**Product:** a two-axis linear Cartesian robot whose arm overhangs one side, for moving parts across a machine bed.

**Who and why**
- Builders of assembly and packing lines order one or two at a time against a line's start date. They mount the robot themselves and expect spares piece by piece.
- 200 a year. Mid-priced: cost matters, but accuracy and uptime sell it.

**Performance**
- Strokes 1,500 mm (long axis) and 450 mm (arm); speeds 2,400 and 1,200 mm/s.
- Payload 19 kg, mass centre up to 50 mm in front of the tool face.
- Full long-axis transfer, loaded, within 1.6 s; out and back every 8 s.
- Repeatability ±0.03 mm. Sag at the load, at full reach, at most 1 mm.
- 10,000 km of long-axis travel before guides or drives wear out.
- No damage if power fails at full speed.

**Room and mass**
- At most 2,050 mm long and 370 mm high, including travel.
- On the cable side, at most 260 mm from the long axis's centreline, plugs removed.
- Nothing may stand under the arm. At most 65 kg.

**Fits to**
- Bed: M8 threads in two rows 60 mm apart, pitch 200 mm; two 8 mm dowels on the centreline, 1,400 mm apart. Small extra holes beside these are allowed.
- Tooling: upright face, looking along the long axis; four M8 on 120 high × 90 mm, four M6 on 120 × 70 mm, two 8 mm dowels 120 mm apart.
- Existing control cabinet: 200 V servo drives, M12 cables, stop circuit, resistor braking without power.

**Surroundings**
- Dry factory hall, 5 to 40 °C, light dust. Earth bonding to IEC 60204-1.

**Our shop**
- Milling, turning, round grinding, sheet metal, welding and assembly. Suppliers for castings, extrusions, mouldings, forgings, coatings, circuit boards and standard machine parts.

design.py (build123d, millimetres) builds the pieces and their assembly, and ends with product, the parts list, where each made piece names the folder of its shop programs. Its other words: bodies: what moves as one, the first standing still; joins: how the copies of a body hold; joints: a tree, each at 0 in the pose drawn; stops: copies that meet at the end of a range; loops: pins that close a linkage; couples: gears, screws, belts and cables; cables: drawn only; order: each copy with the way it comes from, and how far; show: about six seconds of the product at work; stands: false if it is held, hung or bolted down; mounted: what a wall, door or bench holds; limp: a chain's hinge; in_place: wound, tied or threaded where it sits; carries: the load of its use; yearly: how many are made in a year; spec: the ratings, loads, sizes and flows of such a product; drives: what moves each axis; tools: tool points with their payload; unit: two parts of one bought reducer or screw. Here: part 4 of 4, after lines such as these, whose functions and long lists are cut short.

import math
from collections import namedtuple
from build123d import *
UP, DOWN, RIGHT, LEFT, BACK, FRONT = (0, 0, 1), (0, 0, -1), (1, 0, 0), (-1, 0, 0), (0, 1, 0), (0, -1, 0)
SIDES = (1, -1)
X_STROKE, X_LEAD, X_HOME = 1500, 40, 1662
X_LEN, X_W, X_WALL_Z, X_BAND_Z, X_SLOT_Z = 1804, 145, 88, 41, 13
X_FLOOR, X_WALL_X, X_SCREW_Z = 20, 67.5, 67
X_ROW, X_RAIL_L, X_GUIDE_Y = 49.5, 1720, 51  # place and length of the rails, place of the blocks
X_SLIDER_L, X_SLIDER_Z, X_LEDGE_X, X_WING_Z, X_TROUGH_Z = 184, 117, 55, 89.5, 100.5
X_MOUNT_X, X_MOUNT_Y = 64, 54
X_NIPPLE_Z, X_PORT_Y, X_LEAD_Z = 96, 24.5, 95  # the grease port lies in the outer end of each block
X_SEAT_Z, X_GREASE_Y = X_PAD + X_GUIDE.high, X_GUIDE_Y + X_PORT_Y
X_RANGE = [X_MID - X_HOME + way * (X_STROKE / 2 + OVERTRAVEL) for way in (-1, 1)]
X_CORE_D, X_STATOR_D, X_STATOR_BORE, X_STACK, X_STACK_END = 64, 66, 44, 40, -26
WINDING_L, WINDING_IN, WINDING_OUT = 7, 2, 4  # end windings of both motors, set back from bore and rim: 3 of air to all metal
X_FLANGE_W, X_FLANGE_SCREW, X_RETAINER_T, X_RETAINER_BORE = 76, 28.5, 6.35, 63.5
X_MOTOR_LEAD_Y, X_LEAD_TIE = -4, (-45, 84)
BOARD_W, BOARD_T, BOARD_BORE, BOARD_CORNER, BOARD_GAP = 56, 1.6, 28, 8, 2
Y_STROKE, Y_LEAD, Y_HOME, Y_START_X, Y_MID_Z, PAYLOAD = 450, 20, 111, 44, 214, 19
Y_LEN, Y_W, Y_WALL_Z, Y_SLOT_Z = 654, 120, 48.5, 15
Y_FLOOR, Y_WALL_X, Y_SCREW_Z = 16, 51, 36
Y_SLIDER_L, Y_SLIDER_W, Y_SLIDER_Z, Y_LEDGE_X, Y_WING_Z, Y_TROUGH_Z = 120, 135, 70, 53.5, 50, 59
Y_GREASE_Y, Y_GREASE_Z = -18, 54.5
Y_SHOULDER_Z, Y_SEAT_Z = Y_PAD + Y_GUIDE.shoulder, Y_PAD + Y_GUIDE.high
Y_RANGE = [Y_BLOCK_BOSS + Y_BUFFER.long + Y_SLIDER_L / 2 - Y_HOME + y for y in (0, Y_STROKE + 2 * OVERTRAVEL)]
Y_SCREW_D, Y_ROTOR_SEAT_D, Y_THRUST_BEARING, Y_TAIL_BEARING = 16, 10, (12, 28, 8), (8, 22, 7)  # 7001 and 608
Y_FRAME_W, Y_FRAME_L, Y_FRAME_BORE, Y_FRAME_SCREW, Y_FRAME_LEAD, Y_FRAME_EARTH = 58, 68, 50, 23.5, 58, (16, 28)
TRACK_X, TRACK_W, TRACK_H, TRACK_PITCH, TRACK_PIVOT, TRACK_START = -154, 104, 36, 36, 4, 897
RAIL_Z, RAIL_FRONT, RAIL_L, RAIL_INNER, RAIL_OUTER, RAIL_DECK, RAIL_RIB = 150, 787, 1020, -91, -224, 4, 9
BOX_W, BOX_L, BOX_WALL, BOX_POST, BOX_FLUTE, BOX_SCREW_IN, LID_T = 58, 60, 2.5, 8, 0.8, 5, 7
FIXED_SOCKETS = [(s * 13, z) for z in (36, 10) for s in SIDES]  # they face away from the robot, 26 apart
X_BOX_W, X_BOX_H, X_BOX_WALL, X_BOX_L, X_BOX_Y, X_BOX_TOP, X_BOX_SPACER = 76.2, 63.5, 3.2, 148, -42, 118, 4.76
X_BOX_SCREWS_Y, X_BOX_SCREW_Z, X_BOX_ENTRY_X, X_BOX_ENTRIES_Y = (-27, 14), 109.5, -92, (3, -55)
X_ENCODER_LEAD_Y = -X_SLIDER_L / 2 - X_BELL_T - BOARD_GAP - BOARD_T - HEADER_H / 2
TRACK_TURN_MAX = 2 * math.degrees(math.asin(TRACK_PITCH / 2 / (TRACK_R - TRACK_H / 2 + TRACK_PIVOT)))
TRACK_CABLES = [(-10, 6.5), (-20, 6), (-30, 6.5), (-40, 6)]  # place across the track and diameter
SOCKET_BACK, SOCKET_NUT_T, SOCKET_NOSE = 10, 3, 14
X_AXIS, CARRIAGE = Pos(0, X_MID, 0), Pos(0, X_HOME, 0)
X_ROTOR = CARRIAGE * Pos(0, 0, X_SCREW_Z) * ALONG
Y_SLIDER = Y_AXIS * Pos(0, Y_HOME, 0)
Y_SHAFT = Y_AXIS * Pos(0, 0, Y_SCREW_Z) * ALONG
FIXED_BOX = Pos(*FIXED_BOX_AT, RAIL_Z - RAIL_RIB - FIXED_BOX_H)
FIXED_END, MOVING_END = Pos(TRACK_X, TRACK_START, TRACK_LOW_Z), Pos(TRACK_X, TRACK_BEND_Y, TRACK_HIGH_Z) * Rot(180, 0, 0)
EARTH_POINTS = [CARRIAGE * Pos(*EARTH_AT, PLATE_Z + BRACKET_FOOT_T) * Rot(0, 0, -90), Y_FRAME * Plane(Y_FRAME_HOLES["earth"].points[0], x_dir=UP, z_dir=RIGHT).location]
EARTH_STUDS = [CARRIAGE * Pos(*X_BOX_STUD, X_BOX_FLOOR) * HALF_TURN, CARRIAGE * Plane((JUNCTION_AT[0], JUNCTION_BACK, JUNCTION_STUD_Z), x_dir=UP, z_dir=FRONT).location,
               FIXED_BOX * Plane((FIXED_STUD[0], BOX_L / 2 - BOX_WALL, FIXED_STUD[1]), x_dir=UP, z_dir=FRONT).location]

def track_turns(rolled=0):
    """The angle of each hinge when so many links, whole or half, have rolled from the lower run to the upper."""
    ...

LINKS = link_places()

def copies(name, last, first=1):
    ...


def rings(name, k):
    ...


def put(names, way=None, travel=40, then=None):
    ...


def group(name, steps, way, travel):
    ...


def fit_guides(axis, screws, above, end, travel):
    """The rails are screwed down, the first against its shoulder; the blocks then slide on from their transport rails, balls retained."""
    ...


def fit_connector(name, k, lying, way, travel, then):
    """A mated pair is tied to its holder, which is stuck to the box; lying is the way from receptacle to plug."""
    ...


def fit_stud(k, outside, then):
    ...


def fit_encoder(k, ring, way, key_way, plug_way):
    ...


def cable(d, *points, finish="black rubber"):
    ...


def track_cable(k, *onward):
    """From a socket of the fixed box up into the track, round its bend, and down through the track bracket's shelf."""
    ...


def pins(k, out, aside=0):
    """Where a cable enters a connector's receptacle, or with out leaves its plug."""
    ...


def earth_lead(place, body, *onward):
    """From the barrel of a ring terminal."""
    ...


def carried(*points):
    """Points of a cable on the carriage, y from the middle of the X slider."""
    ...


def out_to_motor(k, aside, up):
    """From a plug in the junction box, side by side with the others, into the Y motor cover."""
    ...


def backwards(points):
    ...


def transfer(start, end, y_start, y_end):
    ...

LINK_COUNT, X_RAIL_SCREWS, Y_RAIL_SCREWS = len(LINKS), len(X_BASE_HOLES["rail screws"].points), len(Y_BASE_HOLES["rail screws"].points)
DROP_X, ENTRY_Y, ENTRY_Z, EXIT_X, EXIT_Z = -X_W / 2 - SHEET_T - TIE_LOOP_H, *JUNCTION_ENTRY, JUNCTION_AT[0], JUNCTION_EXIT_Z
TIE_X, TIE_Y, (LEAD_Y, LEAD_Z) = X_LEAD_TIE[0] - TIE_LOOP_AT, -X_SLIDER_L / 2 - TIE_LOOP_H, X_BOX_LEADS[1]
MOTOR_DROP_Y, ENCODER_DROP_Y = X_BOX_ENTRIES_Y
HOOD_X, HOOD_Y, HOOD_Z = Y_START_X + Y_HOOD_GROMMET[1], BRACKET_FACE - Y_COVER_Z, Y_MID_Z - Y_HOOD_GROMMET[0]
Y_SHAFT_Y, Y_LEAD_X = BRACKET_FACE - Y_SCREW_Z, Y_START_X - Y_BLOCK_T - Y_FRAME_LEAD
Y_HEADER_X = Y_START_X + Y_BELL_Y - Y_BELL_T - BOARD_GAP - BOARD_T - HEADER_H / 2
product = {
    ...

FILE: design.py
    # Threadlocker holds the rotor locknut, the retainer screws and the buffers; set screws and the screws of ball nuts, boards, covers and legs
    # have a nylon locking patch. All stand as plain threads
    "joins": [
        *[[name, "X slider-1", "glue"] for name in copies("Glide pad", 2)], ["Felt wiper-1", "X encoder cover-1", "glue"],
        ["X stator-1", "X slider-1", "glue"], ["X rotor-1", "X rotor sleeve-1", "glue"],
        ["Y stator-1", "Y motor frame-1", "glue"], ["Y rotor-1", "Y ball screw-1", "glue"],
        *[[ring, "X rotor sleeve-1", "press"] for ring in (*copies("X thrust bearing inner ring", 2), "X tail bearing inner ring-1")],
        *[[ring, "Y ball screw-1", "press"] for ring in (*copies("Y thrust bearing inner ring", 2), *copies("Y tail bearing inner ring", 2))],
        *[[pin, host, "press"] for k, host in enumerate(("X base-1", "X slider-1", "XY plate-1", "Y base-1"), 1) for pin in copies("Dowel", 2 * k, 2 * k - 1)],
        *[[pin, "Y base-1", "press"] for pin in copies("Small dowel", 4)],
        *[[f"Encoder header-{k}", f"Encoder board-{k}", "solder"] for k in (1, 2)],
        ["Membrane grommet-1", "Junction box-1", "snap"], ["Membrane grommet-2", "Junction box lid-1", "snap"], ["Motor cover grommet-1", "Y motor cover-1", "snap"],
        ["Bracket grommet-1", "Track bracket-1", "snap"], ["Junction grommet-1", "Junction box-1", "snap"],
        *[[name, "X connector box-1", "snap"] for name in copies("Lead grommet", 2) + copies("Cable grommet", 2)],
        ["Rail cable clamp-1", "Track rail-1", "press"], ["Shelf cable clamp-1", "Track bracket-1", "press"],
        *[join for name in ("Motor", "Encoder") for k, box in enumerate(("X connector box-1", "Junction box-1"), 1)
          for join in ([f"{name} plug holder-{k}", box, "glue"], [f"{name} plug holder-{k}", f"{name} plug-{k}", "tie"])],
    ],
    "joints": [
        {"name": "x", "type": "slide", "on": "frame", "moves": "x carriage", "at": [0, X_HOME, X_SEAT_Z], "axis": BACK, "range": X_RANGE},
        {"name": "y", "type": "slide", "on": "x carriage", "moves": "y slider", "at": (Y_SLIDER * Pos(0, 0, Y_SEAT_Z)).position, "axis": RIGHT, "range": Y_RANGE},
        {"name": "x rotor", "type": "hinge", "on": "x carriage", "moves": "x rotor", "at": X_ROTOR.position, "axis": BACK},
        {"name": "y screw", "type": "hinge", "on": "x carriage", "moves": "y screw", "at": Y_SHAFT.position, "axis": RIGHT},
        *[{"name": f"track {k}", "type": "hinge", "on": f"link {k - 1}" if k > 1 else "frame", "moves": f"link {k}", "at": place.position, "axis": RIGHT,
           "range": [-turn, TRACK_TURN_MAX - turn], "limp": True} for k, (place, turn) in enumerate(zip(LINKS, track_turns()), 1)],
    ],
    "stops": [{"joint": joint, "at": at, "between": pair} for joint, at, pair in (
        ("x", X_RANGE[0], ["X buffer-3", "X end block-2"]), ("x", X_RANGE[1], ["X buffer-1", "X end block-1"]),
        ("y", Y_RANGE[0], ["Y slider-1", "Y buffer-1"]), ("y", Y_RANGE[1], ["Y slider-1", "Y buffer-3"]))],
    "loops": [{"between": [f"link {LINK_COUNT}", "x carriage"], "at": MOVING_END.position, "axis": RIGHT}],
    "couples": [{"follows": "x rotor", "drive": "x", "ratio": 360 / X_LEAD, "between": ["X ball nut-1", "X ball screw-1"], "unit": True},
                {"follows": "y screw", "drive": "y", "ratio": -360 / Y_LEAD, "between": ["Y ball screw-1", "Y ball nut-1"], "unit": True}],
    # Thrust = 2 pi x torque x 0.85 / lead; three times that at peak; top speed at 3600 rpm
    "drives": [{"joint": "x", "by": ["X stator-1", "X rotor-1"], "rated": 170, "peak": 510, "speed": 2400, "brake": False},
               {"joint": "y", "by": ["Y stator-1", "Y rotor-1"], "rated": 170, "peak": 510, "speed": 1200, "brake": False}],
    "tools": [{"on": "Y slider-1", "at": (Y_SLIDER * Pos(0, 0, Y_SLIDER_Z)).position, "payload_kg": PAYLOAD}],
    "carries": [{"on": ["Y slider-1"], "newtons": round(9.81 * PAYLOAD)}],
    # Rails, all from the controller's cabinet:
    #   X motor: 200 V three-phase from drive 1, 2.6 A rated, 7.8 A peak; 4 x 0.75 mm2 with earth, by Motor socket-1 and Motor plug-1
    #   Y motor: 200 V three-phase from drive 2, 1.6 A rated, 4.8 A peak; 4 x 0.75 mm2 with earth, by Motor socket-2 and Motor plug-2
    #   X encoder: 5 V 0.15 A, with A, B and Z as RS-422 pairs to drive 1; 8 x 0.14 mm2, by Encoder socket-1 and Encoder plug-1
    #   Y encoder: the same to drive 2, by Encoder socket-2 and Encoder plug-2
    #   Earth: from the motor cables to each box, the XY bracket and the Y motor frame; toothed washers bond X slider, plate, Y base, Y motor cover
    #          and track rail to these.
    #          The machine's own earth goes to Earth screw-3 on the X base
    # The drives hold the fuses, the overload trip and the travel limits, and find the motors' poles at power-up.
    # The two-channel stop circuit has the drives stop the axes (X in 0.35 m from top speed) before it cuts them. Without power, relays in the drives
    # short the motors over resistors: this dynamic brake leaves 6 J at most for the X buffers. The axes are level, and need no holding brakes.
    # Each axis homes against its buffers and backs off to its Z pulse, which comes once a turn: the ring is set with the slider about half a lead from them.
    "cables": [
        track_cable(0, (-143, MOTOR_DROP_Y, 266, RIGHT), (-106, MOTOR_DROP_Y, 266, RIGHT), (DROP_X, MOTOR_DROP_Y, 243, DOWN), (DROP_X, MOTOR_DROP_Y, RAIL_Z + 2, DOWN),
                    (X_BOX_ENTRY_X, MOTOR_DROP_Y, X_BOX_TOP - 1.5, (-0.3, 0, -1)), (-108, 1, 86, (-0.8, -0.2, -1)), (-135, -26, 70, FRONT), pins(0, False)),
        track_cable(1, (-150, -2, 259, (1, -0.5, 0)), (-108, -44, 257, (1, -0.7, -0.1)), (DROP_X, ENCODER_DROP_Y, 236, DOWN), (DROP_X, ENCODER_DROP_Y, RAIL_Z + 2, DOWN),
                    (X_BOX_ENTRY_X, ENCODER_DROP_Y, X_BOX_TOP - 1.5, (-0.3, 0, -1)), (-95, -53, 88, DOWN), pins(1, False)),
        *[track_cable(k, (TRACK_X + TRACK_CABLES[k][0] + 28, 4, level, RIGHT), (-140, 4, level, RIGHT), (-80, ENTRY_Y + aside, ENTRY_Z, RIGHT), (-72, ENTRY_Y + aside, ENTRY_Z, RIGHT), pins(k, False))
          for k, level, aside in ((2, 248, -3.2), (3, 240, 3.3))],
        cable(4, *carried(pins(0, True), (-135, -99, 84, UP), (-135, -84, 99, BACK), (-132, -32, 99, BACK), (-106, X_MOTOR_LEAD_Y, X_LEAD_Z + 1, RIGHT), (-84, X_MOTOR_LEAD_Y, X_LEAD_Z, RIGHT),
                          (-22, X_MOTOR_LEAD_Y, X_LEAD_Z, RIGHT), (-7, X_STACK_END + WINDING_L, X_LEAD_Z - 2, FRONT))),
        # The X encoder lead arches over the grease nipple, clear of a coupler of 15
        cable(3.5, *carried(pins(1, True), (-106, -110, 74, (-1, 0, 0.6)), (-114, -106, 89, (0.1, 0.5, 1)), (-100, LEAD_Y, LEAD_Z, RIGHT), (-76, LEAD_Y, LEAD_Z, RIGHT),
                            (-64, LEAD_Y - 2, 106.5, (1, -0.15, 0)), (TIE_X, TIE_Y, 94, DOWN), (TIE_X, TIE_Y, X_LEAD_TIE[1] - 2, DOWN),
                            (-X_FLANGE_W / 2 - 1, X_ENCODER_LEAD_Y, X_SCREW_Z, RIGHT), (-BOARD_W / 2 - 2, X_ENCODER_LEAD_Y, X_SCREW_Z, RIGHT))),
        cable(4, *carried(pins(2, True), *out_to_motor(2, 1.5, -2), (HOOD_X + 12, Y_SHAFT_Y - 8, HOOD_Z - 4, (1, 0.8, 0)),
                          (Y_LEAD_X, Y_SHAFT_Y, Y_MID_Z - Y_FRAME_W / 2, UP), (Y_LEAD_X, Y_SHAFT_Y, Y_MID_Z - 22, UP))),
        cable(3.5, *carried(pins(3, True), *out_to_motor(3, -2.5, 0.5), (Y_HEADER_X, Y_SHAFT_Y - 13, HOOD_Z - 4, BACK), (Y_HEADER_X, Y_SHAFT_Y, Y_MID_Z - BOARD_W / 2 - 2, UP))),
        earth_lead(EARTH_POINTS[0], "x carriage", *carried(*backwards([pins(2, True, 2), *out_to_motor(2, -1.7, -3.4)[:3]]))),
        earth_lead(EARTH_POINTS[1], "x carriage", *carried((-36, 82, 181, LEFT), *backwards([pins(2, True, -2), *out_to_motor(2, 2, 2.5)]))),
        earth_lead(EARTH_STUDS[0], "x carriage", *carried((-131, -31, 63, FRONT), pins(0, False, 4))),
        earth_lead(EARTH_STUDS[1], "x carriage", *carried((-46, 0, 216, FRONT), pins(2, False, 3))),
        earth_lead(EARTH_STUDS[2], "frame", *[("frame", tuple((FIXED_BOX * Pos(*at)).position), way) for at, way in (
            ((0, 22, 47), LEFT), ((SOCKET_BACK - BOX_W / 2, FIXED_SOCKETS[0][0] + 4, FIXED_SOCKETS[0][1]), LEFT))]),
    ],
    # The left-hand rails are tightened last, while the slider is run along them.
    # The retainers bear on the outer rings alone; their screws are tightened crosswise, M4 to 0.8 N m and M3 to 0.3 N m.
    # Each X end block is tightened with the slider run up to it, so that the nut lines the screw up.
    # Cables and leads go in with their plugs on, before grommets, caps and lids; only the stators' leads are crimped in place.
    # A dab of grease holds the Y motor cover's washers in their recesses until its screws are tight.
    "order": [
        put("X base-1"), *fit_guides("X", X_RAIL_SCREWS, UP, BACK, 300),
        *group("X slider", [
            put("X slider-1"), put(copies("Glide pad", 2), UP), put(copies("Grease plug", 2), RIGHT), put(copies("Grease plug", 4, 3), LEFT),
            put(copies("Grease nipple", 2), BACK), put(copies("Grease nipple", 4, 3), FRONT), put("Tie mount-4", FRONT), put("Tie mount screw-4", FRONT), put("X stator-1", FRONT, 100),
            *group("X rotor", [put("X rotor sleeve-1"), put(rings("X thrust bearing", 2), FRONT, 200), put(rings("X thrust bearing", 1), FRONT, 200),
                               put("X rotor locknut-1", FRONT, 200), put("X rotor-1", FRONT, 100)], BACK, 210),
            put("X bearing retainer-1", BACK), put(copies("X retainer screw", 4), BACK), put(rings("X tail bearing", 1), FRONT), put("X end bell-1", FRONT),
            *fit_encoder(1, "X encoder ring-1", FRONT, UP, LEFT),
            *group("X encoder cover", [put("X encoder cover-1"), put("Felt wiper-1", FRONT), put("Notch grommet-1", BACK)], FRONT, 40), put(copies("X bell screw", 4), FRONT),
            put(copies("X buffer", 2), BACK), put(copies("X buffer", 4, 3), FRONT)], UP, 120),
        put(copies("X block screw", 16), UP, 100),
        put(["X ball screw-1", "X ball nut-1"], BACK, X_LEN + 60), put(copies("X nut screw", 6), BACK, 120), put(copies("Key", 2), UP, 60),
        put("X end block-1", BACK, 60), put("X end block-2", FRONT, 60), put(copies("Dowel", 2), DOWN), put(copies("End block screw", 4), UP, 120),
        put("Tension nut-1", BACK), *[put(name, FRONT) for name in ("Support washer-1", *copies("Disc spring", 2), "Tension nut-2")],
        put("X top cover-1", UP), put(copies("X cover screw", 4), UP), put("X end cap-1", BACK), put("X end cap-2", FRONT), put(copies("End cap screw", 2), UP),
        put(copies("Peg screw", 2), RIGHT), put(copies("Peg screw", 4, 3), LEFT), put("Earth washer-6", LEFT), put("Earth screw-3", LEFT),
        put(copies("Dowel", 4, 3), UP), put("XY plate-1", UP), put(copies("Plate screw", 4), UP), put(copies("Dowel", 6, 5), UP), put("XY bracket-1", UP),
        put(copies("Contact washer", 4), UP, 160), put(copies("Bracket bolt", 4), UP, 180), put("Earth washer-1", UP, 160), put("Earth terminal-1", UP, 160), put("Earth screw-1", UP, 160),
        *group("Y axis", [
            put("Y base-1"), put(copies("Dowel", 8, 7), BACK), *fit_guides("Y", Y_RAIL_SCREWS, FRONT, RIGHT, Y_LEN),
            *group("Y slider", [put("Y slider-1"), put(copies("Grease plug", 6, 5), FRONT), put("Flush grease nipple-1", DOWN), put("Flush grease nipple-2", UP)], FRONT, 80),
            put(copies("Y block screw", 16), FRONT, 60), put(["Y ball screw-1", "Y ball nut-1"], LEFT, Y_LEN + 20), put(copies("Y nut screw", 4), LEFT, 180),
            put(copies("Small dowel", 2), LEFT, 120), put(copies("Small dowel", 4, 3), RIGHT),
            *group("Y bearing block", [put("Y bearing block-1"), put(copies("Y buffer", 2), RIGHT)], LEFT, 150), put(copies("Y end screw", 4), LEFT, 120),
            put(rings("Y thrust bearing", 2), LEFT, 120), put(rings("Y thrust bearing", 1), LEFT, 120), put("Y locknut-1", LEFT, 120),
            put("Y bearing retainer-1", LEFT, 120), put(copies("Y retainer screw", 4), LEFT, 120), put("Y rotor-1", LEFT, 100),
            *group("Y stator", [put("Y motor frame-1"), put("Y stator-1", LEFT, 80), *[put(f"Earth {name}-2", DOWN) for name in ("washer", "terminal", "screw")]], LEFT, 100),
            put(rings("Y tail bearing", 1), LEFT), put("Y end bell-1", LEFT), put(copies("Y motor screw", 4), LEFT, 100), *fit_encoder(2, "Y encoder ring-1", LEFT, FRONT, DOWN),
            put(copies("Cover washer", 2), LEFT, 120), put("Y motor cover-1", LEFT, 120), put("Motor cover grommet-1", FRONT), put("Y motor cap-1", LEFT), put(copies("Motor cap screw", 2), LEFT, 130),
            put(rings("Y tail bearing", 2), RIGHT), *group("Y end cap", [put("Y end cap-1"), put(copies("Y buffer", 4, 3), LEFT)], RIGHT, 60), put(copies("Y end screw", 8, 5), RIGHT),
            put("Y front cover-1", FRONT), put(copies("Y cover screw", 4), FRONT)], FRONT, 120),
        put(copies("Contact washer", 8, 5), BACK, 60), put(copies("Bracket bolt", 8, 5), BACK, 80),
        put("Track bracket-1", LEFT), put(copies("Lock washer", 2), LEFT, 170), put(copies("Track bracket screw", 2), LEFT, 170), put("Shelf cable clamp-1", DOWN, 20, [-120, 0, 0]),
        put(copies("Tie mount", 3), LEFT, 170), put(copies("Tie mount screw", 3), LEFT, 170), put("X connector spacer-1", LEFT, 170),
        *group("X connector box", [put("X connector box-1"), put(copies("Lead grommet", 2), RIGHT), *fit_stud(1, DOWN, [0, 100, 0])], LEFT, 170),
        put(copies("Earth washer", 8, 7), LEFT, 170), put(copies("X box screw", 2), LEFT, 170), put(copies("Cable grommet", 2), UP, 20, [-170, 0, 0]),
        *fit_connector("Motor", 1, FRONT, UP, 5, [0, -100, 0]), *fit_connector("Encoder", 1, FRONT, UP, 5, [0, -100, 0]),
        put("X connector cap-1", BACK, 20, [-120, 0, 0]), put("X connector cap-2", FRONT), put(copies("Connector cap screw", 4), DOWN, 60),
        *group("junction box", [put("Junction box-1"), *fit_stud(2, BACK, [0, 0, 100]), put("Junction grommet-1", BACK),
                                put("Membrane grommet-1", RIGHT), put("Junction box foot-1", DOWN), put(copies("Box screw", 4), DOWN)], UP, 180),
        put(copies("Junction foot screw", 2), UP, 190), put("Bracket grommet-1", LEFT, 170),
        *fit_connector("Encoder", 2, DOWN, BACK, 5, [0, 0, 150]), *fit_connector("Motor", 2, DOWN, BACK, 5, [0, 0, 150]),
        *group("junction lid", [put("Junction box lid-1"), put("Membrane grommet-2", UP)], UP, 80), put(copies("Box screw", 8, 5), UP, 100),
        *group("track rail", [put("Track rail-1"), put("Rail cable clamp-1", DOWN, 60),
                              *group("fixed box", [put("Fixed connector box-1"), *[put([f"Motor socket-{k}", f"Encoder socket-{k}"], RIGHT, 18, [0, 0, -80]) for k in (1, 2)],
                                                   put(copies("Socket nut", 4), LEFT), *fit_stud(3, BACK, [0, 0, -80]), put(copies("Earth washer", 10, 9), UP)], DOWN, 160),
                              put(copies("Box screw", 16, 13), UP), put("Fixed box lid-1", DOWN), put(copies("Box screw", 12, 9), DOWN),
                              put([*copies("Rail leg", 2), *copies("Rail post", 2), "Rail stay-1"], DOWN, 160), put(copies("Leg screw", 10), RIGHT, 150)], LEFT, 200),
        put("Track fixed end-1", UP, 60), put(copies("Track screw", 2), UP, 60),
        *[{"put": [name], "in_place": "opened"} for name in (*copies("Track link", LINK_COUNT), "Track moving end-1")],  # the track is bought joined up, and laid in as one
        put(copies("Shelf screw", 2), UP, 60), put(copies("Shelf nut", 2), DOWN, 20, [-150, 0, 0]),
    ],
    "show": [{"move": {"y": 300}, "seconds": 0.7}, *transfer(0, 20.5, 300, 100), {"move": {"y": 430}, "seconds": 0.8},
             *transfer(20.5, 8, 430, 200), {"move": {"y": 0}, "seconds": 0.6}, *transfer(8, 0, 0, 0)],
    "stands": False,
    "mounted": ["X base-1", *copies("Rail leg", 2), *copies("Rail post", 2), "Rail stay-1"],
    # The mass is an estimate: 32 kg of X actuator, 9.5 kg of Y actuator and 6.5 kg of bracket and cable kit.
    "spec": {"grams": 48000, "volts": 200, "watts": 600, "mates": [["Y slider-1", "M8"], ["Y slider-1", "M6"]],
             # Each X nipple feeds one block, and either Y nipple the Y nut. The X screw, which stands still, is greased through the slot under the cover
             "flows": [{"of": "grease", "in": (axis * Pos(*mouth)).position, "out": (axis * Pos(*port)).position, "bore": 1} for axis, mouth, port in (
                 *[(CARRIAGE, (s * X_MOUNT_X, end * (X_SLIDER_L / 2 - 8), X_NIPPLE_Z), (s * X_ROW, end * X_GREASE_Y, X_SEAT_Z - 3)) for s in SIDES for end in SIDES],
                 *[(Y_SLIDER, (s * (Y_SLIDER_W / 2 - 10), Y_GREASE_Y, Y_GREASE_Z), (0, Y_GREASE_Y, Y_SCREW_Z + Y_SCREW_D / 2 + 3)) for s in SIDES])]},
}
